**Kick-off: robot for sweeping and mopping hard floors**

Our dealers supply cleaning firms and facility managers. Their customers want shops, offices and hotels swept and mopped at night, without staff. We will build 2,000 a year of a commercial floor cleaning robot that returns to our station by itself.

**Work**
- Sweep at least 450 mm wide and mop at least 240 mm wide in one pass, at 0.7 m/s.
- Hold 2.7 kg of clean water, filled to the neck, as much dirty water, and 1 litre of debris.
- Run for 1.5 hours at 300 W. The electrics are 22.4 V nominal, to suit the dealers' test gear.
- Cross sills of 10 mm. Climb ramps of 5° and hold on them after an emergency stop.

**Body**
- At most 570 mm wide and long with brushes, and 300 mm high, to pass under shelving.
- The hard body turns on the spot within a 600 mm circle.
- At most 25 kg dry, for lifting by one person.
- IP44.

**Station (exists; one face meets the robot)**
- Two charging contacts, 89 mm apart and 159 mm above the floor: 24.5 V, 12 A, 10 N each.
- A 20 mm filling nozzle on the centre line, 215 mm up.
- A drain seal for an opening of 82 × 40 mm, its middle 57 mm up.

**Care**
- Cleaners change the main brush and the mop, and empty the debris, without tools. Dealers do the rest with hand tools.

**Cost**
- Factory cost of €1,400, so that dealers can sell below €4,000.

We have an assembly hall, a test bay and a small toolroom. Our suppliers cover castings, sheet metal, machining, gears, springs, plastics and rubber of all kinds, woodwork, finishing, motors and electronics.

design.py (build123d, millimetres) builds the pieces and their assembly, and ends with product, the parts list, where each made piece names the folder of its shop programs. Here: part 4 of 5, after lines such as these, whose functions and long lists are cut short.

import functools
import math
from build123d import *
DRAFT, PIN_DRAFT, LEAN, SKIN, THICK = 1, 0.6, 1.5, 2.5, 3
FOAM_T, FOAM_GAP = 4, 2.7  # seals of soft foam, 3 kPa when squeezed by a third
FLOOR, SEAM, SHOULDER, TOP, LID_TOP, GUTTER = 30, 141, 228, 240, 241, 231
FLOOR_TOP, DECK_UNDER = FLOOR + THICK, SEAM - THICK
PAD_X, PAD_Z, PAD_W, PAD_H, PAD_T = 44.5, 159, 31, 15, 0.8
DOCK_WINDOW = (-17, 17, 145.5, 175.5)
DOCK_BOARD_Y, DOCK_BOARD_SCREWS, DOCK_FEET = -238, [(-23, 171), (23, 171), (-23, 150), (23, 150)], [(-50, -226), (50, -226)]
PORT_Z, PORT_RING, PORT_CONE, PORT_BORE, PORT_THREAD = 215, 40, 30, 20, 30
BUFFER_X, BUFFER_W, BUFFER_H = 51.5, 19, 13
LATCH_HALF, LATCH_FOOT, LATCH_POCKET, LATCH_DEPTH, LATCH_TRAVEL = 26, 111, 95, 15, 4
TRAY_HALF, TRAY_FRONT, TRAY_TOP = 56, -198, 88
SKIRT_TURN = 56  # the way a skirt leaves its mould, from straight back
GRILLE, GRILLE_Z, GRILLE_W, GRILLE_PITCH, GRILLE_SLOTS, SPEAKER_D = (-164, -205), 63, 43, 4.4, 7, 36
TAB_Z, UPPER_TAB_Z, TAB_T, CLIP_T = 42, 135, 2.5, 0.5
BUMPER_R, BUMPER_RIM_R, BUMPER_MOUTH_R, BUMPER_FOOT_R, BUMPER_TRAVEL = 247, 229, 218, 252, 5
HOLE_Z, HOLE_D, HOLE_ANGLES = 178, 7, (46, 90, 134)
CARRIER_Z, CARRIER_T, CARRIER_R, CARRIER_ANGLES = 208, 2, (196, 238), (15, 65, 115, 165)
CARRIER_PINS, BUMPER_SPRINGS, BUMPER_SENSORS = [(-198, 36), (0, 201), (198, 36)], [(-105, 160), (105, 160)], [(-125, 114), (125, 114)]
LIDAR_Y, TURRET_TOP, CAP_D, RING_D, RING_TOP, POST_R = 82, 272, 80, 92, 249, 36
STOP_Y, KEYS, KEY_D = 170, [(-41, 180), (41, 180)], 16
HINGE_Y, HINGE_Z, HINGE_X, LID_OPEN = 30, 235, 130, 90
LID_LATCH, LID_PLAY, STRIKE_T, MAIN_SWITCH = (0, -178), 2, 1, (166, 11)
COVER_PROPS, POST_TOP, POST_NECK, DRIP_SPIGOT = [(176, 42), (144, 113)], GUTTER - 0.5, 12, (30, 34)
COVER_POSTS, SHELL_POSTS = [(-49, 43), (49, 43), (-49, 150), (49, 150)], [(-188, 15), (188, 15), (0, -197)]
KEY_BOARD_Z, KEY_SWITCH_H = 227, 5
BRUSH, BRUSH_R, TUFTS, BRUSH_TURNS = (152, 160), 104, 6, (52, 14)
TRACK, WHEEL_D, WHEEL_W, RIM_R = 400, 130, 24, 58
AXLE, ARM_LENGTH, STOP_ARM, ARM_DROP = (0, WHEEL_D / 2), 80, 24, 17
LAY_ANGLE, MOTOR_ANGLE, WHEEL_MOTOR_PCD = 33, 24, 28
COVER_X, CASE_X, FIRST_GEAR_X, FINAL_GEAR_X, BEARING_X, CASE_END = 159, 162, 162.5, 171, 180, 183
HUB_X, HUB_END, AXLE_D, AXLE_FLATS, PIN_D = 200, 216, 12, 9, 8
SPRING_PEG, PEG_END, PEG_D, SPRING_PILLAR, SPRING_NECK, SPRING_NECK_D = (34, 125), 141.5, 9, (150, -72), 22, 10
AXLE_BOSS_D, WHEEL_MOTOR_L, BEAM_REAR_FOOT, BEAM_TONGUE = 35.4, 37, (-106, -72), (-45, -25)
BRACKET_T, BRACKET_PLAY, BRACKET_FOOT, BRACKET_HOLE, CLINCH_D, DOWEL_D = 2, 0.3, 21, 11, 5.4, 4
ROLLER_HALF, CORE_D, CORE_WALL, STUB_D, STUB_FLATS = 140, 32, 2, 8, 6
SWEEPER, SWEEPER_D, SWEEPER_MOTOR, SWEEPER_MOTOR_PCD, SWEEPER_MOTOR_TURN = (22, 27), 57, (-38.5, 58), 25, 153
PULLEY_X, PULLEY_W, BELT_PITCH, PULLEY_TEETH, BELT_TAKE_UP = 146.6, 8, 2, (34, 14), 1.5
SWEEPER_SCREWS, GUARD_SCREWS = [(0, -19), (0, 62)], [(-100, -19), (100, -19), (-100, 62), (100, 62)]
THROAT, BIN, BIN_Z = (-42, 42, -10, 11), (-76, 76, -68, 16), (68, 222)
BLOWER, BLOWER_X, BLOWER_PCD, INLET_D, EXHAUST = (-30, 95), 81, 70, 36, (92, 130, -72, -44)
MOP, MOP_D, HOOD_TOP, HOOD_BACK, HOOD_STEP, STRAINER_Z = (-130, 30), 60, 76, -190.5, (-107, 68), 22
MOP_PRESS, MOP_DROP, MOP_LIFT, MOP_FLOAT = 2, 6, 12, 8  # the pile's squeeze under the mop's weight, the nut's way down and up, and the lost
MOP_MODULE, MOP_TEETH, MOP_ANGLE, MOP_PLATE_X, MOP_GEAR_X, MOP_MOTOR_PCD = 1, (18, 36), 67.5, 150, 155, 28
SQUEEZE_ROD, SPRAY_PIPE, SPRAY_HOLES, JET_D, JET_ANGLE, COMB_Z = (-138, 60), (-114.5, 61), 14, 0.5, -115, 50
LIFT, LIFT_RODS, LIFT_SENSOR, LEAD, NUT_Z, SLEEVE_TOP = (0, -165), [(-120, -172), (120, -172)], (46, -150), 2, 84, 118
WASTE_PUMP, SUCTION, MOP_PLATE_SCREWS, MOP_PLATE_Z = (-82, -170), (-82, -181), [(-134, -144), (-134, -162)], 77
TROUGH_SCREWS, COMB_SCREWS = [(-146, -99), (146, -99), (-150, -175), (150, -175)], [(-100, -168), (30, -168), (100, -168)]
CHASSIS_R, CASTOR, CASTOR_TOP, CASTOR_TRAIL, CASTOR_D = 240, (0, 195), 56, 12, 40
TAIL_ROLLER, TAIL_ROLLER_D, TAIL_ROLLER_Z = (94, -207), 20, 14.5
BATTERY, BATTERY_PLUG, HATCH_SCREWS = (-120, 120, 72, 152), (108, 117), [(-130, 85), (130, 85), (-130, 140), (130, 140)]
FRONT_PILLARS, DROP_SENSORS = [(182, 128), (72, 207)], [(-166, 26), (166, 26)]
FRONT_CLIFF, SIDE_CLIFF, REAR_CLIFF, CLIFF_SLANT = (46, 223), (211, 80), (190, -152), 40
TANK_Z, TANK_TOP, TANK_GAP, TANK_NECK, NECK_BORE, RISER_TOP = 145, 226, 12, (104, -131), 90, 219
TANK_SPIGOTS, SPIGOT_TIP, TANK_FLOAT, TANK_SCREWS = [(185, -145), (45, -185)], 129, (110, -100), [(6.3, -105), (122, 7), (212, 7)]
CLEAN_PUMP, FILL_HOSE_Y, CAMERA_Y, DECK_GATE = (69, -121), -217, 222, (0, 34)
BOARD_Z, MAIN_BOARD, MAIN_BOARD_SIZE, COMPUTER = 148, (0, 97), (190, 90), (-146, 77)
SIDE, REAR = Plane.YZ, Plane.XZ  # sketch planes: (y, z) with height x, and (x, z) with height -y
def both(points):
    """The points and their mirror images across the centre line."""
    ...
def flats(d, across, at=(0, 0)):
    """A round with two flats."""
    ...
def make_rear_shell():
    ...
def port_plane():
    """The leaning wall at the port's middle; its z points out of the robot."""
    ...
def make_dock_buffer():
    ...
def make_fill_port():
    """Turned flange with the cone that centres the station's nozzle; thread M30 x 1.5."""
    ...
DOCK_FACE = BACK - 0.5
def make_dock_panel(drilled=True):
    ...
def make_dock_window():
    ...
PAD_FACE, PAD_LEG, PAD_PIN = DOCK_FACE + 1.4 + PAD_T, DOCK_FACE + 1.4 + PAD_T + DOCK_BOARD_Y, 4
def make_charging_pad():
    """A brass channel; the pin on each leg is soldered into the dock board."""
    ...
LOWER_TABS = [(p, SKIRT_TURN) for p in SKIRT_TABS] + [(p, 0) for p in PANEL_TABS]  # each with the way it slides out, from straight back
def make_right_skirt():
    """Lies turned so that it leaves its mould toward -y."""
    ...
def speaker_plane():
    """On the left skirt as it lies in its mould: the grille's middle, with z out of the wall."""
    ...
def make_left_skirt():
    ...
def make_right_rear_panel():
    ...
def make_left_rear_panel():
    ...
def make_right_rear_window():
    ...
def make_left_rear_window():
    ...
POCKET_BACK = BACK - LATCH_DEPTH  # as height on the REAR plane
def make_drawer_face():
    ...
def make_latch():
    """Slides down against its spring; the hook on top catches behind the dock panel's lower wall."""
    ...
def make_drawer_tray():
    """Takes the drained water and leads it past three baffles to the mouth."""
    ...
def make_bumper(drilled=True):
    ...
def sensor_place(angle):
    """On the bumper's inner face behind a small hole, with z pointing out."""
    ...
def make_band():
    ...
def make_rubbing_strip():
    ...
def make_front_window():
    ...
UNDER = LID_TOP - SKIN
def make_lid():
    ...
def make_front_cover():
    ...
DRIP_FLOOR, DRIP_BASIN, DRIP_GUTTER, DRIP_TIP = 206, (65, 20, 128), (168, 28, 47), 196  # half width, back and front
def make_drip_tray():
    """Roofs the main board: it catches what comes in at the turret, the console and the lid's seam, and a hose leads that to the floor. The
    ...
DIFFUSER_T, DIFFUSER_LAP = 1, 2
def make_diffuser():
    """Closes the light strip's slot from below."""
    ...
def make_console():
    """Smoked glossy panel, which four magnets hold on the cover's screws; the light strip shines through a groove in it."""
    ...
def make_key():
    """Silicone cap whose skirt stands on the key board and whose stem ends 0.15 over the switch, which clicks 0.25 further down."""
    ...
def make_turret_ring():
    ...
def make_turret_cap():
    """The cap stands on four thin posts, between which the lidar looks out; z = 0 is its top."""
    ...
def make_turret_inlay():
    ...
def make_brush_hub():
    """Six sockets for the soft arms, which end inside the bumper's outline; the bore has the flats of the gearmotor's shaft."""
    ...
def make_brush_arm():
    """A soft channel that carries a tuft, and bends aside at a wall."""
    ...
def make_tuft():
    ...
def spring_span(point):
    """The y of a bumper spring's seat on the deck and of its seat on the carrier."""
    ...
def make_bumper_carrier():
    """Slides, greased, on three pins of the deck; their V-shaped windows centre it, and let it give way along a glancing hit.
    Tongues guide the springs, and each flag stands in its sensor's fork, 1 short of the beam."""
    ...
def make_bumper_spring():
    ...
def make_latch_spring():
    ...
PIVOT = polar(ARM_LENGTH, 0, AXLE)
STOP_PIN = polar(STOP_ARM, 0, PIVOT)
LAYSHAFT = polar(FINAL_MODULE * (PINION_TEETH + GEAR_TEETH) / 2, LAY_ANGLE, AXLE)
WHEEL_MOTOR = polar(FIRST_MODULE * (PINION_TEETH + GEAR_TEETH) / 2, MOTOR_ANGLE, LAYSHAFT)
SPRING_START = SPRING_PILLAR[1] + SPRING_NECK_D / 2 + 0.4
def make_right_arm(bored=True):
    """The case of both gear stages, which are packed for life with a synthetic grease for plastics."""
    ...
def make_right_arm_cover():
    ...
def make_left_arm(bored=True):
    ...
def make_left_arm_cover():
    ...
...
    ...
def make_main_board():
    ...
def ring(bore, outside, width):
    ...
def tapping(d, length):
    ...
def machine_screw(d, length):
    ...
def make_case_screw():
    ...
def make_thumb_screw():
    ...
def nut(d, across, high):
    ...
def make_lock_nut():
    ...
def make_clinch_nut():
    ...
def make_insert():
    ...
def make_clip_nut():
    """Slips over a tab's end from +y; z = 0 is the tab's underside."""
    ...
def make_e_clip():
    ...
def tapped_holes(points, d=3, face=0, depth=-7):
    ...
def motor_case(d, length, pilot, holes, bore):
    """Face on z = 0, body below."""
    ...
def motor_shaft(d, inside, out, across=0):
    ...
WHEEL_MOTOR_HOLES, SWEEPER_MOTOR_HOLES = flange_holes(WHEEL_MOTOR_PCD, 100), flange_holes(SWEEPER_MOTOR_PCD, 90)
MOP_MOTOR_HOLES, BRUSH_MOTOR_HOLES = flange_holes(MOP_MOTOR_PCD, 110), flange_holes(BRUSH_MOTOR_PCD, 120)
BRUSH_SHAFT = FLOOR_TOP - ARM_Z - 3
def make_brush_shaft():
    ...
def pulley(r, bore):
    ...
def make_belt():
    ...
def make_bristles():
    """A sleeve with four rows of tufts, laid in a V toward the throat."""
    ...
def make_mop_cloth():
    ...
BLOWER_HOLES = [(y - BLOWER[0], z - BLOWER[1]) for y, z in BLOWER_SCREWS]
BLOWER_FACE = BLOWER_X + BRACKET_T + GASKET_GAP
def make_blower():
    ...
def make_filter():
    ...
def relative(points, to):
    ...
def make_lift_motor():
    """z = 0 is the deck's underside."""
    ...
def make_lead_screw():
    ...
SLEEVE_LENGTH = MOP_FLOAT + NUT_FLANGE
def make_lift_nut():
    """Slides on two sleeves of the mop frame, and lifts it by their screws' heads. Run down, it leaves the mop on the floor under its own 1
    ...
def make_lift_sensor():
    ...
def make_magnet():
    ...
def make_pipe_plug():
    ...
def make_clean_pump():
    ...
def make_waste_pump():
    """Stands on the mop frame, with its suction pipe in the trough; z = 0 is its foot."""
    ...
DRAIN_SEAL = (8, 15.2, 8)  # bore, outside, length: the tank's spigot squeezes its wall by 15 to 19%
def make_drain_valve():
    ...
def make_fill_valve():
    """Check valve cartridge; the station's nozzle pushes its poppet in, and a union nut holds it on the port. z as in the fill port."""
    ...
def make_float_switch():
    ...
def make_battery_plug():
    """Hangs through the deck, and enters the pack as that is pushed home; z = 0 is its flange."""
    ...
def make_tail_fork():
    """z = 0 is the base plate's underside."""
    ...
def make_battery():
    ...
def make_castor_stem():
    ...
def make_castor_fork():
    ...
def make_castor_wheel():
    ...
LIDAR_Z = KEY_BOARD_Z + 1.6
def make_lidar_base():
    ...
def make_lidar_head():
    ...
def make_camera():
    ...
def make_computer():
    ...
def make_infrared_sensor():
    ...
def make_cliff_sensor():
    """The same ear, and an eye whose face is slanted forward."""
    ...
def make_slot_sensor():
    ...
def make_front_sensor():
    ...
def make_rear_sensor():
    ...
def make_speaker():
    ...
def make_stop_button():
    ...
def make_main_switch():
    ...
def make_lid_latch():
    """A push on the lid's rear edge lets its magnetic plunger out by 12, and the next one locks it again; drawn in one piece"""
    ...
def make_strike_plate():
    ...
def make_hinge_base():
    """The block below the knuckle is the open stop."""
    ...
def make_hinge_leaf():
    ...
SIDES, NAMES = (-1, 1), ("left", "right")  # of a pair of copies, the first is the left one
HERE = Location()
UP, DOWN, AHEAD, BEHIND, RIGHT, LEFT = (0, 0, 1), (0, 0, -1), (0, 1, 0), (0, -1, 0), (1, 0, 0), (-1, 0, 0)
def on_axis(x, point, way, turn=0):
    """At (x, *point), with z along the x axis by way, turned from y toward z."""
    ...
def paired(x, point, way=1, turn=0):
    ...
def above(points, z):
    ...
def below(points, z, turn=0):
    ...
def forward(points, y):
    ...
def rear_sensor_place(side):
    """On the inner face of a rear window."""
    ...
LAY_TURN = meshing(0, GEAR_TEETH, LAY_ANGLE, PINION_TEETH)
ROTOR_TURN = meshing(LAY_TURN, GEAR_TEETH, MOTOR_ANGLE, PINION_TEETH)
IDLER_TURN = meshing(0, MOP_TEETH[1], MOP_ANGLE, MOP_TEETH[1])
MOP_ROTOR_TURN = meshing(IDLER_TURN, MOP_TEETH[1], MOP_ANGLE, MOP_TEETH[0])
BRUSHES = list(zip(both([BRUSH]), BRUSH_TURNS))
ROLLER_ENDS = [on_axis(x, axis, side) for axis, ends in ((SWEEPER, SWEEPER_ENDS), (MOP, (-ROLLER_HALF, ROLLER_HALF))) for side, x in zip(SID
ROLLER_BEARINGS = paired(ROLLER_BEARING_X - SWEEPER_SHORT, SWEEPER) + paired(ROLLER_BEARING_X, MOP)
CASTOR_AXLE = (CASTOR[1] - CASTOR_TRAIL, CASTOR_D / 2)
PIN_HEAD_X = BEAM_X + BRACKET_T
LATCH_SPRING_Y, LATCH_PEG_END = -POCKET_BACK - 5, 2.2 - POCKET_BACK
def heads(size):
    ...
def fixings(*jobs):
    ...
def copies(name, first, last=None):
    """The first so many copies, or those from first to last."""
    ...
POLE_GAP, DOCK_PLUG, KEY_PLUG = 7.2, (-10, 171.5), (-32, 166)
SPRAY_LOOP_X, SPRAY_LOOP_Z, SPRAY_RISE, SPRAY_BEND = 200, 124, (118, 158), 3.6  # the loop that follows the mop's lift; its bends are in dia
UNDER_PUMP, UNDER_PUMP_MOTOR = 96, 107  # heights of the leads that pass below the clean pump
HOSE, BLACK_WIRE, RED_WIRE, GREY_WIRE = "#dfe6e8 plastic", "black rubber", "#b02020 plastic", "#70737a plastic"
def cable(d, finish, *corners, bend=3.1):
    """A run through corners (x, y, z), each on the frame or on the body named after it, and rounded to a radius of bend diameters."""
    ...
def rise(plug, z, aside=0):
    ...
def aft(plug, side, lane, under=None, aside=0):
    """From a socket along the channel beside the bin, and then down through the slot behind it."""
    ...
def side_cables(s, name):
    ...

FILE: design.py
def wiring():
    mop, lifted = "mop frame", (*MOP_MOTOR, "mop frame")
    (clean_x, clean_y), (fill_x, fill_y), pump_x, pump_y = *TANK_SPIGOTS, CLEAN_PUMP[0] + 33, CLEAN_PUMP[1]
    power, lidar, camera = [(COMPUTER[0] + x, COMPUTER[1] + y) for x, y in ((38, 14), (31, -9), (30, 5))]
    poles = list(zip(SIDES, (BLACK_WIRE, RED_WIRE), CHARGE_WIRES))
    return [
        *side_cables(-1, "left"), *side_cables(1, "right"),
        *[cable(3.6, colour, *rise("battery", 197 - 3 * s, s * POLE_GAP / 2), *((BATTERY_PLUG[0], BATTERY_PLUG[1] + s * POLE_GAP / 2, z) for z in (197 - 3 * s, SEAM + 8))) for s, colour, _ in poles],
        *[cable(3.6, colour, *aft("charger", 1, 6.5 - s / 2, None, s * POLE_GAP / 2), (x / 2, -140, z), (x, -180, z), (x, DOCK_BOARD_Y + 1.6, z)) for s, colour, (x, z) in poles],
        cable(3, GREY_WIRE, *aft("dock", -1, 6), (-5, -140, 180), (DOCK_PLUG[0], -180, DOCK_PLUG[1]), (DOCK_PLUG[0], DOCK_BOARD_Y + 1.6, DOCK_PLUG[1])),
        cable(5, BLACK_WIRE, *rise("blower", 177), (112, 72, 177), (112, 30, 177), (112, 30, BLOWER[1]), (112, BLOWER[0] + 42, BLOWER[1])),
        cable(4.5, BLACK_WIRE, *rise("sweeper", 177), (-108, 72, 177), (-112, 30, 177), (-112, 30, 100), (-100, SWEEPER_MOTOR[0], 100), (-100, SWEEPER_MOTOR[0], SWEEPER_MOTOR[1] + 18)),
        cable(4.5, BLACK_WIRE, *aft("mop", -1, 5, 92), (-18, MOP_MOTOR[0] - 9, *lifted[1:]), (100 - MOP_PLATE_X, MOP_MOTOR[0] - 9, *lifted[1:])),
        cable(3, BLACK_WIRE, *aft("speaker", -1, 2, 128), (-54, -122, 128), (-140, -138, 128), (-156, -193, 128), (-156, -193, GRILLE_Z + 9)),
        cable(3, BLACK_WIRE, *aft("waste pump", -1, 3, 123), (-46, -132, 123), (WASTE_PUMP[0], -134, 114, mop), (WASTE_PUMP[0], WASTE_PUMP[1] + 13, 114, mop)),
        cable(3, BLACK_WIRE, *aft("drain valve", -1, 4, 123), (-38, DRAIN_VALVE[1] + 12, 123)),
        cable(3, GREY_WIRE, *aft("rear range", 1, 2, UNDER_PUMP), (66, -200, UNDER_PUMP), (91, -237, UNDER_PUMP), (91, -237, 67)),
        cable(3, GREY_WIRE, (86.5, -239, 61), (72, -239, 61), (70, -228, 93), (-70, -228, 93), (-72, -239, 61), (-86.5, -239, 61)),
        cable(3, BLACK_WIRE, *aft("clean pump", 1, 3, 124), (CLEAN_PUMP[0] - 43, pump_y + 12, 124)),
        cable(3, GREY_WIRE, *aft("lift sensor", 1, 4, UNDER_PUMP_MOTOR), (24, -104, UNDER_PUMP_MOTOR), (24, LIFT_SENSOR[1], UNDER_PUMP_MOTOR), (24, LIFT_SENSOR[1], 128), (LIFT_SENSOR[0] - 4, LIFT_SENSOR[1], 128)),
        cable(3, BLACK_WIRE, *aft("lift", 1, 5, 126), (0, -88, 126), (0, LIFT[1] + 55, 126)),
        cable(4, GREY_WIRE, *rise("keys", 190), (*KEY_PLUG, 190), (*KEY_PLUG, KEY_BOARD_Z)),
        cable(3, RED_WIRE, *rise("stop", 185), (0, STOP_Y, 185), (0, STOP_Y, UNDER - 28)),
        cable(2.5, GREY_WIRE, *rise("front range", 172), (42, 192, 172), (16, 222, HOLE_Z, "bumper"), (3, 239.9, HOLE_Z, "bumper")),
        cable(4, BLACK_WIRE, *rise("computer", 192), (*power, 192), (*power, BOARD_Z + 12)),
        cable(3, RED_WIRE, (*MAIN_SWITCH, GUTTER - 28), (*MAIN_SWITCH, 172), (122, 60, 172), (BATTERY_PLUG[0] + 3, BATTERY_PLUG[1], 172), (BATTERY_PLUG[0] + 3, BATTERY_PLUG[1], SEAM + 8)),
        cable(3, BLACK_WIRE, (-34, LIDAR_Y, LIDAR_Z - 5), (-85, LIDAR_Y, LIDAR_Z - 5), (*lidar, 200), (*lidar, BOARD_Z + 12)),
        cable(3.5, BLACK_WIRE, (-20, CAMERA_Y - 10, 126), (-20, 176, 126), (-76, 174, 126), (-76, 174, 205), (*camera, 205), (*camera, BOARD_Z + 12)),
        # hoses: port to clean tank, clean tank to pump, pump to spray pipe, trough's pump to dirty tank, drip tray to the floor
        # they are 5 x 7 and 6 x 8.5, pushed over their spigots and clipped; drawn as runs that end at the spigots' tips
        cable(8.5, HOSE, (0, FILL_HOSE_Y, PORT_Z - 18), (0, FILL_HOSE_Y, 99), (fill_x, fill_y, 99), (fill_x, fill_y, SPIGOT_TIP)),
        cable(7, HOSE, (clean_x, clean_y, SPIGOT_TIP), (clean_x, clean_y, 107), (158, pump_y - 7, 107), (pump_x, pump_y - 7, 107)),
        cable(7, HOSE, *((x, pump_y + 7, 107) for x in (pump_x, SPRAY_RISE[0])), *((x, pump_y + 7, SPRAY_LOOP_Z) for x in (SPRAY_RISE[1], SPRAY_LOOP_X)),
              (SPRAY_LOOP_X, *SPRAY_PIPE, mop), (PIPE_END, *SPRAY_PIPE, mop), bend=SPRAY_BEND),
        cable(8.5, HOSE, (WASTE_PUMP[0] - 18, WASTE_PUMP[1] + 16, NUT_Z + 12, mop), (-120, WASTE_PUMP[1] + 16, NUT_Z + 12, mop), (-clean_x, clean_y, 98), (-clean_x, clean_y, SPIGOT_TIP)),
        cable(7, HOSE, (*DRIP_SPIGOT, DRIP_TIP), (*DRIP_SPIGOT, 66), (150, 46, 62), (150, 46, FLOOR))]


if __name__ == "__main__":
    assembly = Compound(children=[
        # frame
        HERE * make_chassis(),  # Chassis-1
        Pos(0, 0, PLATE_Z) * make_base_plate(),  # Base plate-1
        HERE * make_deck(),  # Deck-1
        HERE * make_battery(),  # Battery-1
        Pos(0, sum(BATTERY[2:]) / 2, BATTERY_TOP) * make_battery_pad(),  # Battery pad-1
        Pos(0, 0, PLATE_Z - HATCH_T) * make_battery_hatch(),  # Battery hatch-1
        Pos(*CASTOR, CASTOR_TOP) * make_castor_stem(),  # Castor stem-1
        Pos(*CASTOR, CASTOR_TOP) * make_castor_fork(),  # Castor fork-1
        on_axis(0, CASTOR_AXLE, 1) * make_castor_wheel(),  # Castor wheel-1
        Pos(*CASTOR, CASTOR_TOP + THICK) * ring(8.4, 16, 1.6),  # Castor washer-1
        Pos(*CASTOR, CASTOR_TOP + THICK + 1.6) * make_lock_nut(),  # Castor nut-1
        # the tail rollers run 4.5 above the floor, and land when it speeds up or climbs with a full tank and the mop lifted
        *[place * make_tail_fork() for place in above(both([TAIL_ROLLER]), PLATE_Z)],  # Tail fork
        *[place * ring(4.06, TAIL_ROLLER_D, 12) for place in paired(TAIL_ROLLER[0] - 6, (TAIL_ROLLER[1], TAIL_ROLLER_Z))],  # Tail roller
        Pos(*BATTERY_PLUG, SEAM + 6) * make_battery_plug(),  # Battery plug-1
        # rear shell and dock face
        HERE * make_rear_shell(),  # Rear shell-1
        *[port_plane().location * Pos(side * BUFFER_X, 0, -0.8) * make_dock_buffer() for side in SIDES],  # Dock buffer
        port_plane().location * Pos(0, 0, -0.4) * make_fill_port(),  # Fill port-1
        port_plane().location * Pos(0, 0, -THICK - 5) * nut(PORT_THREAD, 35, 5),  # Port nut-1
        port_plane().location * Pos(0, 0, -0.4) * make_fill_valve(),  # Fill valve-1
        Pos(*MAIN_SWITCH, GUTTER) * make_main_switch(),  # Main switch-1
        Pos(*MAIN_SWITCH, GUTTER - SKIN - 3) * nut(16, 19, 3),  # Switch nut-1
        Pos(*LID_LATCH, GUTTER) * make_lid_latch(),  # Lid latch-1
        Pos(*LID_LATCH, GUTTER - SKIN - 3) * nut(10, 13, 3),  # Latch nut-1
        HERE * make_dock_panel(),  # Dock panel-1
        REAR.location * Pos(0, sum(DOCK_WINDOW[2:]) / 2, DOCK_FACE - 1.2) * make_dock_window(),  # Dock window-1
        *[REAR.location * Pos(side * PAD_X, PAD_Z, PAD_FACE) * make_charging_pad() for side in SIDES],  # Charging pad
        REAR.location * Pos(0, 0, -DOCK_BOARD_Y - 1.6) * make_dock_board(),  # Dock board-1
        # skirts, rear panels and drawer
        Rot(0, 0, -SKIRT_TURN) * make_left_skirt(),  # Left skirt-1
        Rot(0, 0, SKIRT_TURN) * make_right_skirt(),  # Right skirt-1
        Rot(0, 0, -SKIRT_TURN) * speaker_plane().location * Pos(0, 0, -6) * make_speaker(),  # Speaker-1
        HERE * make_left_rear_panel(),  # Left rear panel-1
        HERE * make_right_rear_panel(),  # Right rear panel-1
        HERE * make_left_rear_window(),  # Left rear window-1
        HERE * make_right_rear_window(),  # Right rear window-1
        *[rear_sensor_place(side) * make_rear_sensor() for side in SIDES],  # Rear sensor
        HERE * make_drawer_face(),  # Drawer face-1
        HERE * make_drawer_tray(),  # Drawer tray-1
        HERE * make_latch(),  # Latch-1
        Pos(0, LATCH_SPRING_Y, LATCH_POCKET) * make_latch_spring(),  # Latch spring-1
        # bumper
        HERE * make_bumper(),  # Bumper-1
        HERE * make_band(),  # Band-1
        HERE * make_rubbing_strip(),  # Rubbing strip-1
        HERE * make_front_window(),  # Front window-1
        *[sensor_place(angle).location * make_front_sensor() for angle in HOLE_ANGLES],  # Front sensor
        Pos(0, 0, CARRIER_Z) * make_bumper_carrier(),  # Bumper carrier-1
        *[Plane((*p, CARRIER_Z + CARRIER_T / 2), z_dir=AHEAD).location * make_bumper_spring() for p in BUMPER_SPRINGS],  # Bumper spring
        *[place * make_slot_sensor() for place in above(BUMPER_SENSORS, CARRIER_Z - 5)],  # Bumper sensor
        # top
        HERE * make_front_cover(),  # Front cover-1
        HERE * make_lid(),  # Lid-1
        *[Pos(side * HINGE_X, HINGE_Y, HINGE_Z) * make_hinge_base() for side in SIDES],  # Hinge base
        *[Pos(side * HINGE_X, HINGE_Y, HINGE_Z) * make_hinge_leaf() for side in SIDES],  # Hinge leaf
        Pos(*LID_LATCH, UNDER - STRIKE_T) * make_strike_plate(),  # Strike plate-1
        HERE * make_drip_tray(),  # Drip tray-1
        HERE * make_console(),  # Console-1
        Pos(0, 0, UNDER - 2 - DIFFUSER_T) * make_diffuser(),  # Diffuser-1
        Pos(0, 0, KEY_BOARD_Z) * make_key_board(),  # Key board-1
        *[place * make_key() for place in above(KEYS, KEY_BOARD_Z + 1.6)],  # Key
        Pos(0, STOP_Y, UNDER) * make_stop_button(),  # Stop button-1
        Pos(0, STOP_Y, UNDER - 5) * nut(19, 22, 3),  # Stop nut-1
        Pos(0, LIDAR_Y, LIDAR_Z) * make_lidar_base(),  # Lidar base-1
        Pos(0, LIDAR_Y, LIDAR_Z) * make_lidar_head(),  # Lidar head-1
        Pos(0, LIDAR_Y, UNDER) * make_turret_ring(),  # Turret ring-1
        Pos(0, LIDAR_Y, TURRET_TOP) * make_turret_cap(),  # Turret cap-1
        Pos(0, LIDAR_Y, TURRET_TOP - 0.5) * make_turret_inlay(),  # Turret inlay-1
        # side brushes
        *[place * motor_case(28, 62, 12, BRUSH_MOTOR_HOLES, 6) for place in below(both([BRUSH]), FLOOR_TOP, 90)],  # Brush motor
        *[below([p], FLOOR_TOP, turn)[0] * make_brush_shaft() for p, turn in BRUSHES],  # Brush shaft
        *[Pos(*p) * Rot(0, 0, turn) * make_brush_hub() for p, turn in BRUSHES],  # Brush hub
        *[Pos(*p) * Rot(0, 0, turn + k * 360 / TUFTS) * make_brush_arm() for p, turn in BRUSHES for k in range(TUFTS)],  # Brush arm
        *[Pos(*p) * Rot(0, 0, turn + k * 360 / TUFTS) * make_tuft() for p, turn in BRUSHES for k in range(TUFTS)],  # Tuft
        # wheel modules
        HERE * make_left_arm(),  # Left arm-1
        HERE * make_right_arm(),  # Right arm-1
        HERE * make_left_arm_cover(),  # Left arm cover-1
        HERE * make_right_arm_cover(),  # Right arm cover-1
        *[place * motor_case(45, WHEEL_MOTOR_L, 16, WHEEL_MOTOR_HOLES, MOTOR_SHAFT_D) for place in paired(COVER_X, WHEEL_MOTOR, 1, MOTOR_ANGLE)],  # Wheel motor
        *[place * motor_shaft(MOTOR_SHAFT_D, WHEEL_MOTOR_L, 12, MOTOR_FLATS) for place in paired(COVER_X, WHEEL_MOTOR, 1, ROTOR_TURN)],  # Wheel rotor
        *[place * make_motor_pinion() for place in paired(CASE_X, WHEEL_MOTOR, 1, ROTOR_TURN)],  # Motor pinion
        *[place * make_layshaft() for place in paired(FIRST_GEAR_X, LAYSHAFT, 1, LAY_TURN)],  # Layshaft
        *[place * make_first_gear() for place in paired(FIRST_GEAR_X, LAYSHAFT, 1, LAY_TURN)],  # First gear
        *[place * ring(6.02, 10, 5) for place in paired(CASE_X - 5, LAYSHAFT) + paired(BEARING_X, LAYSHAFT)],  # Bush
        *[place * make_final_gear() for place in paired(FINAL_GEAR_X, AXLE)],  # Final gear
        *[place * make_axle() for place in paired(FINAL_GEAR_X, AXLE)],  # Axle
        *[place * ring(17.16, 28, 8) for place in paired(BEARING_X, AXLE) + paired(HUB_X - 8, AXLE)],  # Wheel bearing
        *[place * ring(AXLE_D, 17.1, 8) for place in paired(BEARING_X, AXLE) + paired(HUB_X - 8, AXLE)],  # Wheel bearing ring
        *[place * make_bearing_spacer() for place in paired(BEARING_X + 8, AXLE)],  # Bearing spacer
        *[place * ring(17, 30.2, 5) for place in paired(HUB_X, AXLE)],  # Lip seal
        *[place * make_wheel_hub() for place in paired(TRACK / 2, AXLE)],  # Wheel hub
        *[place * make_tyre() for place in paired(TRACK / 2, AXLE)],  # Tyre
        *[place * make_wheel_bracket() for place in bracket_places()],  # Wheel bracket
        beam_place(-1) * make_left_beam(),  # Left beam-1
        beam_place(1) * make_right_beam(),  # Right beam-1
        *[place * make_pivot_pin() for place in paired(PIN_HEAD_X, PIVOT, -1) + paired(PIN_HEAD_X, STOP_PIN, -1)],  # Pivot pin
        *[place * Pos(0, 0, PIN_GROOVE[1] + 0.05) * make_e_clip() for place in paired(PIN_HEAD_X, PIVOT, -1, -90) + paired(PIN_HEAD_X, STOP_PIN, -1, -90)],  # E-clip
        *[place * make_wheel_spring() for place in forward(both([(SPRING_PILLAR[0], SPRING_PEG[1])]), SPRING_START)],  # Wheel spring
        *[place * make_spring_post() for place in above(both([SPRING_PILLAR]), FLOOR)],  # Spring post
        *[place * make_cliff_sensor() for place in above(both([FRONT_CLIFF]), FLOOR_TOP + 6)],  # Cliff sensor
        *[place * Rot(0, 0, 180) * make_infrared_sensor() for place in above(both([SIDE_CLIFF]), FLOOR_TOP + 6)],  # Infrared sensor
        *[place * make_infrared_sensor() for place in above(both([REAR_CLIFF]), FLOOR_TOP + 6) + above(DROP_SENSORS, SEAM + 6)],  # Infrared sensor
        # both rollers: the sweeper's first
        on_axis(SWEEPER_MIDDLE, SWEEPER, 1) * make_sweeper_tube(),  # Sweeper tube-1
        on_axis(0, MOP, 1) * make_roller_tube(),  # Roller tube-1
        *[place * make_roller_plug() for place in ROLLER_ENDS],  # Roller plug
        ROLLER_ENDS[1] * make_sweeper_idle_stub(),  # Sweeper idle stub-1
        ROLLER_ENDS[3] * make_idle_stub(),  # Idle stub-1
        *[place * ring(12.56, 22, 7) for place in ROLLER_BEARINGS],  # Roller bearing
        *[place * ring(STUB_D, 12.5, 7) for place in ROLLER_BEARINGS],  # Roller bearing ring
        # sweeper, blower and bin
        HERE * make_sweeper_housing(),  # Sweeper housing-1
        HERE * make_sweeper_guard(),  # Sweeper guard-1
        HERE * make_sweeper_strip(),  # Sweeper strip-1
        HERE * make_belt_guard(),  # Belt guard-1
        on_axis(SWEEPER_MIDDLE, SWEEPER, 1) * make_bristles(),  # Bristles-1
        ROLLER_ENDS[0] * make_sweeper_stub(),  # Sweeper stub-1
        on_axis(-PULLEY_X, SWEEPER, -1) * pulley(PULLEY_R[0], flats(STUB_D + FLAT_PLAY, STUB_FLATS + FLAT_PLAY)),  # Roller pulley-1
        on_axis(-PULLEY_X, SWEEPER_MOTOR, -1) * pulley(PULLEY_R[1], flats(MOTOR_SHAFT_D + FLAT_PLAY, MOTOR_FLATS + FLAT_PLAY)),  # Motor pulley-1
        HERE * make_belt(),  # Belt-1
        SWEEPER_BRACKET_PLACE * make_sweeper_bracket(),  # Sweeper bracket-1
        on_axis(SWEEPER_BRACKET_X + BRACKET_T, SWEEPER_MOTOR, -1, SWEEPER_MOTOR_TURN) * motor_case(36, 60, 15, SWEEPER_MOTOR_HOLES, MOTOR_SHAFT_D),  # Sweeper motor-1
        on_axis(SWEEPER_BRACKET_X + BRACKET_T, SWEEPER_MOTOR, -1) * motor_shaft(MOTOR_SHAFT_D, 60, 12, MOTOR_FLATS),  # Sweeper rotor-1
        BLOWER_BRACKET_PLACE * make_blower_bracket(),  # Blower bracket-1
        on_axis(BLOWER_X + BRACKET_T, BLOWER, 1) * make_blower_gasket(),  # Blower gasket-1
        *[on_axis(BLOWER_X + BRACKET_T, p, 1) * ring(4.3, 8, GASKET_GAP) for p in BLOWER_SCREWS],  # Blower spacer
        on_axis(BLOWER_FACE, BLOWER, 1) * make_blower(),  # Blower-1
        on_axis(BLOWER_X, BLOWER, -1) * make_inlet_seal(),  # Inlet seal-1
        Pos(0, 0, BIN_Z[0] - FOAM_GAP) * make_throat_seal(),  # Throat seal-1
        Pos(0, 0, FLOOR_TOP) * make_exhaust_pad(),  # Exhaust pad-1
        HERE * make_bin(),  # Bin-1
        HERE * make_filter(),  # Filter-1
        HERE * make_bin_lid(),  # Bin lid-1
        Pos(0, 0, BIN_LID_Z - BIN_SEAL_T) * make_bin_seal(),  # Bin seal-1
        # mop and its lift
        HERE * make_mop_frame(),  # Mop frame-1
        HERE * make_trough(),  # Trough-1
        Pos(0, 0, STRAINER_Z) * make_strainer(),  # Strainer-1
        Pos(0, 0, COMB_Z) * make_comb(),  # Comb-1
        on_axis(0, SQUEEZE_ROD, 1) * make_squeeze_rod(),  # Squeeze rod-1
        on_axis(0, SPRAY_PIPE, 1, JET_ANGLE) * make_spray_pipe(),  # Spray pipe-1
        on_axis(-ROD_HALF, SPRAY_PIPE, 1) * make_pipe_plug(),  # Pipe plug-1
        on_axis(0, MOP, 1) * make_mop_cloth(),  # Mop cloth-1
        ROLLER_ENDS[2] * make_mop_stub(),  # Mop stub-1
        on_axis(-MOP_GEAR_X, MOP, -1) * make_mop_gear(),  # Mop gear-1
        on_axis(-MOP_GEAR_X, MOP_IDLER, -1, IDLER_TURN) * make_mop_idler(),  # Mop idler-1
        on_axis(-MOP_PLATE_X - BRACKET_T, MOP_IDLER, -1) * ring(3, 8, 11),  # Idler pin-1
        on_axis(-MOP_GEAR_X, MOP_MOTOR, -1, MOP_ROTOR_TURN) * make_mop_pinion(),  # Mop pinion-1
        Pos(-MOP_PLATE_X - BRACKET_T, 0, MOP_PLATE_Z + BRACKET_T) * Rot(180, 0, 0) * make_mop_plate(),  # Mop plate-1
        HERE * make_mop_gear_cover(),  # Mop gear cover-1
        on_axis(-MOP_PLATE_X, MOP_MOTOR, -1, MOP_ANGLE) * motor_case(36, 100, 20, MOP_MOTOR_HOLES, STUB_D),  # Mop motor-1

        on_axis(-MOP_PLATE_X, MOP_MOTOR, -1, MOP_ROTOR_TURN) * motor_shaft(STUB_D, 100, 13, STUB_FLATS),  # Mop rotor-1
        *[place * make_lift_rod() for place in above(LIFT_RODS, DECK_UNDER - ROD_LENGTH)],  # Lift rod
        Pos(*LIFT, DECK_UNDER) * make_lift_motor(),  # Lift motor-1
        Pos(*LIFT, DECK_UNDER) * make_lead_screw(),  # Lead screw-1
        Pos(*LIFT, NUT_Z + MOP_FLOAT) * make_lift_nut(),  # Lift nut-1
        Pos(*LIFT_SENSOR, DECK_UNDER) * make_lift_sensor(),  # Lift sensor-1
        *[place * make_magnet() for place in above([LIFT_MAGNET], 93) + above(COVER_POSTS, UNDER - 2.5)],  # Magnet
        # water
        HERE * make_clean_tank(),  # Clean tank-1
        HERE * make_clean_tank_base(),  # Clean tank base-1
        HERE * make_dirty_tank(),  # Dirty tank-1
        HERE * make_dirty_tank_base(),  # Dirty tank base-1
        *[place * make_tank_cap() for place in above(both([TANK_NECK]), TANK_TOP + 5)],  # Tank cap
        *[place * make_float_switch() for place in above(both([TANK_FLOAT]), TANK_Z + SKIN)],  # Float switch
        *[place * nut(8, 13, 4) for place in above(both([TANK_FLOAT]), TANK_Z - 4)],  # Float nut
        Pos(*CLEAN_PUMP, DECK_UNDER) * make_clean_pump(),  # Clean pump-1
        Pos(*WASTE_PUMP, NUT_Z) * make_waste_pump(),  # Waste pump-1
        Pos(*DRAIN_VALVE, DECK_UNDER) * make_drain_valve(),  # Drain valve-1
        Pos(*DRAIN_VALVE, DECK_UNDER - DRAIN_SEAL[2]) * ring(*DRAIN_SEAL),  # Drain seal-1
        # control
        Pos(0, 0, BOARD_Z) * make_main_board(),  # Main board-1
        Pos(*COMPUTER, BOARD_Z) * make_computer(),  # Computer-1
        Pos(0, CAMERA_Y, DECK_UNDER) * make_camera(),  # Camera-1
        # fasteners
        *[place * make_insert() for place in below(GUARD_SCREWS + HATCH_SCREWS, FLOOR) + below(TROUGH_SCREWS, MOP[1])],  # Insert
        *[place * make_clinch_nut() for place in above(floor_screws(), FLOOR_TOP + BRACKET_T)],  # Clinch nut
        *[Pos(side * x, y, TAB_Z) * Rot(0, 0, side * turn) * make_clip_nut() for (x, y), turn in LOWER_TABS for side in SIDES],  # Clip nut
        *[place * ring(3, 4, SLEEVE_LENGTH) for place in heads("Lift sleeve")],  # Lift sleeve
        *[place * ring(3.2, 9, 0.8) for place in heads("Washer 3")],  # Washer 3
        *[place * ring(4.3, 15, 1) for place in heads("Washer 4")],  # Washer 4
        *[place * ring(5.3, 15, 1.2) for place in heads("Washer 5")],  # Washer 5
        *[place * tapping(3.5, 16) for place in heads("Screw 3.5x16")],  # Screw 3.5x16
        *[place * tapping(3.5, 13) for place in heads("Screw 3.5x13")],  # Screw 3.5x13
        *[place * tapping(3.5, 9.5) for place in heads("Screw 3.5x9.5")],  # Screw 3.5x9.5
        *[place * tapping(2.9, 19) for place in heads("Screw 2.9x19")],  # Screw 2.9x19
        *[place * tapping(2.9, 9.5) for place in heads("Screw 2.9x9.5")],  # Screw 2.9x9.5
        *[place * tapping(2.2, 6.5) for place in heads("Screw 2.2x6.5")],  # Screw 2.2x6.5
        *[place * make_case_screw() for place in heads("Case screw")],  # Case screw
        *[place * machine_screw(3, 8) for place in heads("Screw M3x8")],  # Screw M3x8
        *[place * machine_screw(3, 10) for place in heads("Screw M3x10")],  # Screw M3x10
        *[place * make_thumb_screw() for place in heads("Thumb screw")],  # Thumb screw
        *[place * machine_screw(4, 10) for place in heads("Screw M4x10")],  # Screw M4x10
        *[place * machine_screw(5, 10) for place in heads("Screw M5x10")],  # Screw M5x10
    ])

    BLACK, GLOSS, SLATE, GREY, SMOKED = "#26282c plastic", "#101114 plastic", "#45474a plastic", "#7a766e paint", "#15171c plastic"
    INNER, NATURAL, RUBBER, FOAM, STEEL = "#3a3c40 plastic", "#e8e6df plastic", "black rubber", "#303030 foam", "zinc steel"

    def made(material, finish, *names, **more):
        return {name: {"folder": name.lower().replace(" ", "_"), "material": material, "finish": finish, **more} for name in names}

    def unit(title, finish, grams, threads=None, material=None):
        return {"bought": title, "finish": finish, "grams": grams, **({"threads": threads} if threads else {}), **({"material": material} if material else {})}

    def thread(male, d, pitch, start, end, at=(0, 0)):
        return {"male": male, "d": d, "pitch": pitch, "from": [*at, start], "to": [*at, end]}

    WHEEL_MOTOR_NAME = "flat brushless motor 45 mm, 24 V 45 W, 3000 rpm, with driver, Hall encoder and spring-applied brake of 0.1 N m"
    SWEEPER_MOTOR_NAME = "brushless motor 36 mm, 24 V 50 W, 3500 rpm, with driver"
    MOP_MOTOR_NAME = "brushless planetary gear motor 36 mm, 24 V 40 W, 10:1, with driver and Hall feedback"
    BRUSH_MOTOR_NAME = "DC gear motor 28 mm, 24 V 5 W, 40:1"
    LIFT_NAME = "worm gear motor 24 V 5 W with lead screw Tr8x2 and flange nut"
    LIDAR_NAME, CASTOR_NAME, HINGE_NAME = "360 degree lidar scanner with spindle motor, 5 V 2 W", "swivel castor 40 mm with M8 stem", "torque hinge 0.5 N m with long leaves and a stop at 90 degrees"
    TAIL_NAME = "fixed castor 20 mm"

    pieces = {
        **made("PC-ABS", BLACK, "Chassis", "Rear shell", "Lid", "Front cover", "Turret ring", "Turret cap"),
        **made("PC-ABS", INNER, "Deck"),
        **made("PC-ABS", SLATE, "Dock panel"),
        **made("PC-ABS", GREY, "Bumper"),
        **made("ABS", GREY, "Left skirt", "Right skirt", "Left rear panel", "Right rear panel"),
        **made("ABS", SLATE, "Drawer face", "Drawer tray", "Latch"),
        **made("ABS", INNER, "Sweeper housing", "Sweeper guard", "Belt guard", "Bin", "Bin lid", "Mop frame", "Trough", "Mop gear cover", "Drip tray"),
        **made("PC", SMOKED, "Band", "Front window", "Dock window", "Left rear window", "Right rear window"),
        **made("PC", GLOSS, "Console", "Turret inlay"),
        **made("PC", NATURAL, "Diffuser"),
        **made("PP", NATURAL, "Clean tank", "Clean tank base", "Dirty tank", "Dirty tank base"),
        **made("PA6-GF30", INNER, "Left arm", "Right arm", "Left arm cover", "Right arm cover", "Wheel hub", "Roller plug", "Mop idler"),
        **made("PA6", BLACK, "Brush hub"),
        **made("acetal (POM)", NATURAL, "First gear"),
        **made("acetal (POM)", BLACK, "Fill port", threads=[thread(True, PORT_THREAD, 1.5, -3.5, -14)]),
        **made("TPU", RUBBER, "Tyre", "Tank cap", "Dock buffer", "Sweeper strip"),
        **made("TPU", "#c9c4ba plastic", "Brush arm"),
        **made("aluminium 6063-T6", "aluminium", "Roller tube", "Sweeper tube"),
        **made("silicone", "#55575b plastic", "Key"),
        **made("rubber EPDM", RUBBER, "Blower gasket", "Rubbing strip"),
        **made("foam", FOAM, "Inlet seal", "Throat seal", "Exhaust pad", "Bin seal", "Battery pad"),
        **made("brass C260", "#d9d2b4 nickel", "Charging pad"),
        **made("mild steel S235", STEEL, "Base plate", "Battery hatch", "Bumper carrier", "Wheel bracket", "Left beam", "Right beam", "Sweeper bracket", "Blower bracket"),
        **made("steel C45", "blackened steel", "Motor pinion", "Layshaft", "Final gear"),
        **made("stainless steel 303", "stainless steel", "Axle", "Bearing spacer", "Pivot pin", "Idle stub", "Sweeper idle stub", "Sweeper stub", "Mop stub", "Lift rod", "Spring post", "Mop gear", "Mop pinion"),
        **made("stainless steel 304", "stainless steel", "Mop plate", "Comb", "Strainer", "Squeeze rod", "Spray pipe", "Latch spring", "Wheel spring", "Bumper spring"),
        **made("FR4", "green", "Main board", "Dock board", "Key board"),
        "Battery": unit("LiFePO4 battery pack 22.4 V 20 Ah with protection board, thermistor, on/off input and socket", "#1f4f9a plastic", 4400),
        "Battery plug": unit("floating blind-mate plug, 2 poles of 30 A and 2 for signals", BLACK, 9),
        "Main switch": unit("sealed latching push switch 16 mm, 36 V 2 A", "stainless steel", 14, [thread(True, 16, 1, 0, -12)]),
        "Switch nut": unit("panel nut M16x1", "nickel", 2, [thread(False, 16, 1, 0, 3)]),
        "Lid latch": unit("magnetic push-to-open latch M10x1, 12 mm stroke, 12 N", BLACK, 8, [thread(True, 10, 1, 0, -12)]),
        "Latch nut": unit("panel nut M10x1", "nickel", 2, [thread(False, 10, 1, 0, 3)]),
        "Strike plate": unit("self-adhesive steel strike plate 16 x 1", STEEL, 1.6),
        "Tail fork": unit(TAIL_NAME, STEEL, 12),
        "Tail roller": unit(TAIL_NAME, RUBBER, 4),
        "Castor stem": unit(CASTOR_NAME, STEEL, 25, [thread(True, 8, 1.25, 0, 15)]),
        "Castor fork": unit(CASTOR_NAME, STEEL, 60),
        "Castor wheel": unit(CASTOR_NAME, RUBBER, 28),
        "Wheel motor": unit(WHEEL_MOTOR_NAME, "steel", 290, tapped_holes(WHEEL_MOTOR_HOLES)),
        "Wheel rotor": unit(WHEEL_MOTOR_NAME, "steel", 6),
        "Sweeper motor": unit(SWEEPER_MOTOR_NAME, "steel", 260, tapped_holes(SWEEPER_MOTOR_HOLES)),
        "Sweeper rotor": unit(SWEEPER_MOTOR_NAME, "steel", 10),
        "Mop motor": unit(MOP_MOTOR_NAME, "steel", 420, tapped_holes(MOP_MOTOR_HOLES)),
        "Mop rotor": unit(MOP_MOTOR_NAME, "steel", 40),
        "Brush motor": unit(BRUSH_MOTOR_NAME, "steel", 135, tapped_holes(BRUSH_MOTOR_HOLES)),
        "Brush shaft": unit(BRUSH_MOTOR_NAME, "steel", 15, tapped_holes([(0, 0)], 3, BRUSH_SHAFT)),
        "Lift motor": unit(LIFT_NAME, "steel", 160, tapped_holes(relative(LIFT_MOTOR_SCREWS, LIFT))),
        "Lead screw": unit(LIFT_NAME, "stainless steel", 22),
        "Lift nut": unit(LIFT_NAME, "brass", 14),
        "Blower": unit("brushless blower 24 V 120 W with driver", BLACK, 420, tapped_holes(BLOWER_HOLES, 4, 0, 8)),
        "Clean pump": unit("peristaltic dosing pump 24 V 10 W, 0.4 l/min", NATURAL, 160, tapped_holes(relative(CLEAN_PUMP_SCREWS, CLEAN_PUMP))),
        "Waste pump": unit("diaphragm pump 24 V 8 W with suction pipe", BLACK, 140),
        "Drain valve": unit("solenoid valve 24 V 5 W, normally shut, 8 mm bore", BLACK, 110, tapped_holes(relative(VALVE_SCREWS, DRAIN_VALVE))),
        "Drain seal": unit("rubber sealing bush 8 x 15 x 8", RUBBER, 1.2, material="rubber EPDM"),
        "Fill valve": unit("push-open check valve cartridge 20 mm with seal, union nut M30x1.5 and swivel hose elbow", BLACK, 18, [thread(False, PORT_THREAD, 1.5, -8, -14)]),
        "Float switch": unit("float switch with M8 stem and gasket", NATURAL, 14, [thread(True, 8, 1.25, 0, -12)]),
        "Lidar base": unit(LIDAR_NAME, GLOSS, 110),
        "Lidar head": unit(LIDAR_NAME, GLOSS, 60),
        "Camera": unit("depth camera 5 V 2 W", GLOSS, 45, tapped_holes(relative(CAMERA_SCREWS, (0, CAMERA_Y)))),
        "Computer": unit("single-board computer 5 V 8 W with radio and heat sink", "aluminium", 110),
        "Infrared sensor": unit("infrared reflex sensor 5 V", BLACK, 3),
        "Cliff sensor": unit("time-of-flight cliff sensor 5 V with slanted eye", BLACK, 3),
        "Bumper sensor": unit("slotted optical sensor 5 V", BLACK, 2),
        "Front sensor": unit("time-of-flight range sensor 5 V with lens", GLOSS, 2),
        "Rear sensor": unit("time-of-flight range sensor 5 V", GLOSS, 2),
        "Lift sensor": unit("twin Hall limit sensor 5 V", BLACK, 6, tapped_holes([(0, 0)])),
        "Speaker": unit("waterproof speaker 36 mm 8 ohm 1 W", BLACK, 14),
        "Stop button": unit("latching stop button 19 mm, normally closed, 24 V 3 A", "#c0281e plastic", 22, [thread(True, 19, 1, 0, -12)]),
        "Stop nut": unit("panel nut M19x1", "nickel", 3, [thread(False, 19, 1, 0, 3)]),
        "Port nut": unit("plastic lock nut M30x1.5", BLACK, 2, [thread(False, PORT_THREAD, 1.5, 0, 5)], "PA6"),
        "Hinge base": unit(HINGE_NAME, "stainless steel", 26),
        "Hinge leaf": unit(HINGE_NAME, "stainless steel", 17),
        "Tuft": unit("nylon bristle tuft 80 mm", "#111111 plastic", 1, material="PA6"),
        "Bristles": unit("tufted brush sleeve 57 x 32 x 257", "#222222 plastic", 84, material="PA6"),
        "Mop cloth": unit("microfibre roller sleeve 60 x 32 x 276", "#9fb4c8 felt", 110, material="felt"),
        "Filter": unit("pleated filter cartridge 134 x 60 x 21", NATURAL, 35),
        "Roller pulley": unit("toothed pulley GT2 34 teeth, 8 mm bore with flats", "aluminium", 7),
        "Motor pulley": unit("toothed pulley GT2 14 teeth, 5 mm bore with flats", "aluminium", 2),
        "Belt": unit("toothed belt GT2, 6 wide, 184 long", RUBBER, 2, material="rubber"),
        "Bush": unit("sintered bronze bush 6 x 10 x 5", "bronze", 2),
        "Lip seal": unit("shaft seal 17 x 30 x 5", RUBBER, 4, material="rubber NBR"),
        "Idler pin": unit("round stainless standoff 8 x 11, M3 through", "stainless steel", 4, [thread(False, 3, 0.5, 0, 11)], "stainless steel 303"),
        "Clip nut": unit("spring steel U-clip nut M4 for panels of 2.5", STEEL, 1.6, [thread(False, 4, 0.7, TAB_T, TAB_T + 4)]),
        "Blower spacer": unit("spacer 4.3 x 8 x 1.6", STEEL, 0.5),
        "Lift sleeve": unit("stainless spacer 3 x 4 x 11.5", "stainless steel", 0.5),
        "Thumb screw": unit("captive knurled stainless thumb screw M3 x 10", "stainless steel", 3, [thread(True, 3, 0.5, 0, -10)]),
        "Washer 3": unit("large washer ISO 7093 3", STEEL, 0.4),
        "Washer 4": unit("fender washer 4.3 x 15 x 1", STEEL, 1.3),
        "Washer 5": unit("large washer ISO 7093 5", STEEL, 1.5),
        "Case screw": unit("countersunk screw for plastics 2.9 x 13", STEEL, 0.7, [thread(True, 2.9, -1.3, -1.55, -13)]),
        # the bearings are sealed, and those of the mop stainless; named by size only
        **{name: {"bought": title} for name, title in {
            "Wheel bearing": "BEARING 6001", "Wheel bearing ring": "BEARING 6001", "Roller bearing": "BEARING 608", "Roller bearing ring": "BEARING 608",
            "E-clip": "DIN6799 6", "Castor washer": "ISO7089 M8", "Castor nut": "ISO7040 M8", "Insert": "INSERT M3x6", "Clinch nut": "CLINCH M4", "Float nut": "ISO4035 M8", "Magnet": "MAGNET 6x3", "Pipe plug": "ISO2338 4x8",
            "Screw 3.5x16": "TAPPING 3.5x16", "Screw 3.5x13": "TAPPING 3.5x13", "Screw 3.5x9.5": "TAPPING 3.5x9.5", "Screw 2.9x19": "TAPPING 2.9x19", "Screw 2.9x9.5": "TAPPING 2.9x9.5",
            "Screw 2.2x6.5": "TAPPING 2.2x6.5", "Screw M3x8": "ISO7045 M3x8", "Screw M3x10": "ISO7045 M3x10", "Screw M4x10": "ISO7380 M4x10", "Screw M5x10": "ISO7380 M5x10"}.items()},
    }

    bodies = {
        "frame": ["Chassis-1"],
        "castor fork": ["Castor fork-1"], "castor wheel": ["Castor wheel-1"], "lidar": ["Lidar head-1"], "lead screw": ["Lead screw-1"], "lift nut": ["Lift nut-1"],
        "bumper": ["Bumper-1", "Band-1", "Rubbing strip-1", "Front window-1", "Bumper carrier-1", *copies("Front sensor", 3), *fixings("carrier")],
        "lid": ["Lid-1", "Strike plate-1", *copies("Hinge leaf", 2), *fixings("hinge leaves")],
        "drawer": ["Drawer face-1", "Drawer tray-1", "Latch spring-1"],
        "latch": ["Latch-1", *fixings("latch")],
        "sweeper": ["Sweeper tube-1", "Bristles-1", *copies("Roller plug", 2), "Sweeper idle stub-1", "Sweeper stub-1", *copies("Roller bearing ring", 2), "Roller pulley-1"],
        "sweeper rotor": ["Sweeper rotor-1", "Motor pulley-1"],
        "mop frame": ["Mop frame-1", "Trough-1", "Strainer-1", "Comb-1", "Squeeze rod-1", "Spray pipe-1", "Pipe plug-1", "Mop plate-1", "Mop gear cover-1", "Mop motor-1", "Magnet-1", "Waste pump-1", "Idler pin-1",
                      *copies("Roller bearing", 3, 4), *copies("Insert", 9, 12), *fixings("idler pin", "trough", "comb", "lift nut", "waste pump", "mop cover", "mop plate", "plate tie", "mop motor")],
        "mop": ["Roller tube-1", "Mop cloth-1", *copies("Roller plug", 3, 4), "Idle stub-1", "Mop stub-1", *copies("Roller bearing ring", 3, 4), "Mop gear-1"],
        "mop idler": ["Mop idler-1"],
        "mop rotor": ["Mop rotor-1", "Mop pinion-1"],
    }
    clinched = {seat: copies("Clinch nut", *span) for seat, span in {
        "Sweeper bracket-1": (1, 2), "Blower bracket-1": (3, 4), "Wheel bracket-1": (5, 6), "Wheel bracket-2": (7, 8), "Left beam-1": (9, 12), "Right beam-1": (13, 16)}.items()}
    joins = [
        *[[piece, seat, "glue"] for piece, seat in (
            ("Dock buffer-1", "Rear shell-1"), ("Dock buffer-2", "Rear shell-1"), ("Dock window-1", "Dock panel-1"), ("Speaker-1", "Left skirt-1"), ("Band-1", "Bumper-1"), ("Rubbing strip-1", "Bumper-1"),
            ("Front window-1", "Bumper-1"), *((sensor, "Bumper-1") for sensor in copies("Front sensor", 3)), ("Diffuser-1", "Front cover-1"), ("Turret ring-1", "Front cover-1"), ("Turret inlay-1", "Turret cap-1"),
            ("Battery pad-1", "Battery-1"), ("Sweeper strip-1", "Sweeper guard-1"), ("Throat seal-1", "Sweeper housing-1"), ("Exhaust pad-1", "Chassis-1"), ("Strike plate-1", "Lid-1"), ("Inlet seal-1", "Blower bracket-1"),
            ("Blower gasket-1", "Blower bracket-1"), ("Bristles-1", "Sweeper tube-1"), ("Mop cloth-1", "Roller tube-1"), ("Magnet-1", "Mop frame-1"), ("Squeeze rod-1", "Mop frame-1"), ("Spray pipe-1", "Mop frame-1"), ("Bin seal-1", "Bin lid-1"),
            ("Roller pulley-1", "Sweeper stub-1"), ("Motor pulley-1", "Sweeper rotor-1"), ("Mop gear-1", "Mop stub-1"), ("Mop pinion-1", "Mop rotor-1"))],
        *[[piece, seat, "weld"] for piece, seat in (("Clean tank-1", "Clean tank base-1"), ("Dirty tank-1", "Dirty tank base-1"), ("Drawer tray-1", "Drawer face-1"), ("Turret cap-1", "Turret ring-1"))],
        *[[piece, seat, "press"] for piece, seat in (
            ("Tank cap-1", "Dirty tank-1"), ("Tank cap-2", "Clean tank-1"), ("Pipe plug-1", "Spray pipe-1"), ("Drain seal-1", "Drain valve-1"),
            *((copy, seat) for seat, held in clinched.items() for copy in held))],
        *[[insert, "Chassis-1" if k < 8 else "Mop frame-1", "press"] for k, insert in enumerate(copies("Insert", 12))],
        *[join for magnet, head in zip(copies("Magnet", 2, 5), fixings("cover")) for join in ([magnet, "Console-1", "glue"], [magnet, head, "magnet"])],
        *[[plug, "Sweeper tube-1" if k < 2 else "Roller tube-1", "glue"] for k, plug in enumerate(copies("Roller plug", 4))],
        *[[f"Roller bearing ring-{k}", stub_copy, "glue"] for k, stub_copy in enumerate(("Sweeper stub-1", "Sweeper idle stub-1", "Mop stub-1", "Idle stub-1"), 1)],
        *[[copy, "Dock board-1", "solder"] for copy in copies("Charging pad", 2)],
        ["Bin lid-1", "Bin-1", "snap"], ["Bin-1", "Chassis-1", "rests"], ["Bin-1", "Throat seal-1", "rests"], ["Strainer-1", "Trough-1", "rests"],
    ]

    def hinge(name, on, at, axis, moves=None, **more):
        return {"name": name, "type": "hinge", "on": on, "moves": moves or name, "at": list(at), "axis": list(axis), **more}

    def slide(name, on, at, axis, travel, moves=None, **more):
        return {"name": name, "type": "slide", "on": on, "moves": moves or name, "at": list(at), "axis": list(axis), "range": travel, **more}

    joints = [
        hinge("castor swivel", "frame", (*CASTOR, CASTOR_TOP), UP, "castor fork"),
        hinge("castor wheel", "castor fork", (0, *CASTOR_AXLE), RIGHT),
        hinge("sweeper", "frame", (0, *SWEEPER), RIGHT),
        hinge("sweeper rotor", "frame", (-PULLEY_X, *SWEEPER_MOTOR), RIGHT),
        # at 0 the cloth just touches the floor; the nut runs on down, and the frame floats above it with the pile squeezed by its weight
        slide("mop lift", "frame", (*LIFT, NUT_Z), UP, [-MOP_DROP, MOP_LIFT], "lift nut"),
        slide("mop float", "lift nut", (*LIFT, NUT_Z), UP, [0, MOP_FLOAT], "mop frame", holds_by="load"),
        hinge("lead screw", "frame", (*LIFT, DECK_UNDER), UP),
        hinge("mop", "mop frame", (0, *MOP), RIGHT),
        hinge("mop idler", "mop frame", (-MOP_GEAR_X, *MOP_IDLER), RIGHT),
        hinge("mop rotor", "mop frame", (-MOP_GEAR_X, *MOP_MOTOR), RIGHT),
        hinge("lidar", "frame", (0, LIDAR_Y, LIDAR_Z), UP),
        slide("bumper", "frame", (*CARRIER_PINS[1], CARRIER_Z), AHEAD, [-BUMPER_TRAVEL, 0]),
        hinge("lid", "frame", (0, HINGE_Y, HINGE_Z), LEFT, range=[0, LID_OPEN], holds_by=["Hinge base-1", "Hinge leaf-1"]),
        slide("drawer", "frame", (0, TRAY_FRONT, FLOOR_TOP), BEHIND, [0, 60], comes_out=True, after={"latch": -LATCH_TRAVEL}),
        slide("latch", "drawer", (0, -POCKET_BACK, LATCH_FOOT), UP, [-LATCH_TRAVEL, 0]),
    ]
    stops = [
        {"joint": "mop lift", "at": -MOP_DROP, "between": ["Mop frame-1", "Lift rod-1"]}, {"joint": "mop lift", "at": MOP_LIFT, "between": ["Mop frame-1", "Deck-1"]},
        {"joint": "mop float", "at": 0, "between": ["Screw 2.9x19-1", "Lift nut-1"]}, {"joint": "mop float", "at": MOP_FLOAT, "between": ["Mop frame-1", "Lift nut-1"]},
        {"joint": "bumper", "at": 0, "between": ["Bumper carrier-1", "Deck-1"]}, {"joint": "bumper", "at": -BUMPER_TRAVEL, "between": ["Bumper-1", "Chassis-1"]},
        *[{"joint": "latch", "at": at, "between": ["Latch-1", "Drawer face-1"]} for at in (-LATCH_TRAVEL, 0)],
        {"joint": "lid", "at": 0, "between": ["Strike plate-1", "Lid latch-1"]}, {"joint": "lid", "at": LID_OPEN, "between": ["Hinge leaf-1", "Hinge base-1"]},
        {"joint": "drawer", "at": 0, "between": ["Drawer tray-1", "Chassis-1"]},
    ]
    couples = [
        {"follows": "sweeper rotor", "drive": "sweeper", "between": ["Motor pulley-1", "Roller pulley-1"], "belt": "Belt-1"},
        {"follows": "mop idler", "drive": "mop", "ratio": -1, "between": ["Mop idler-1", "Mop gear-1"]},
        {"follows": "mop rotor", "drive": "mop idler", "ratio": -MOP_TEETH[1] / MOP_TEETH[0], "between": ["Mop pinion-1", "Mop idler-1"]},
        {"follows": "lead screw", "drive": "mop lift", "ratio": -360 / LEAD, "between": ["Lead screw-1", "Lift nut-1"], "unit": True},
    ]
    drives = [
        {"joint": "sweeper", "by": ["Sweeper motor-1", "Sweeper rotor-1"], "rated": 0.3, "peak": 0.68, "speed": 7200},
        {"joint": "mop", "by": ["Mop motor-1", "Mop rotor-1"], "rated": 1.4, "peak": 3, "speed": 1200},
        {"joint": "mop lift", "by": ["Lift motor-1", "Lead screw-1"], "rated": 80, "peak": 160, "speed": 5},
        {"joint": "lidar", "by": ["Lidar base-1", "Lidar head-1"], "rated": 0.005, "peak": 0.015, "speed": 2160},
    ]
    springs = [
        {"copy": "Latch spring-1", "from": ["drawer", [0, LATCH_SPRING_Y, LATCH_POCKET]], "to": ["latch", [0, LATCH_SPRING_Y, LATCH_FOOT]]},
        *[{"copy": f"Bumper spring-{k}", "from": ["frame", [*p, CARRIER_Z + CARRIER_T / 2]], "to": ["bumper", [p[0], spring_span(p)[1], CARRIER_Z + CARRIER_T / 2]]} for k, p in enumerate(BUMPER_SPRINGS, 1)],
    ]
    benches = []
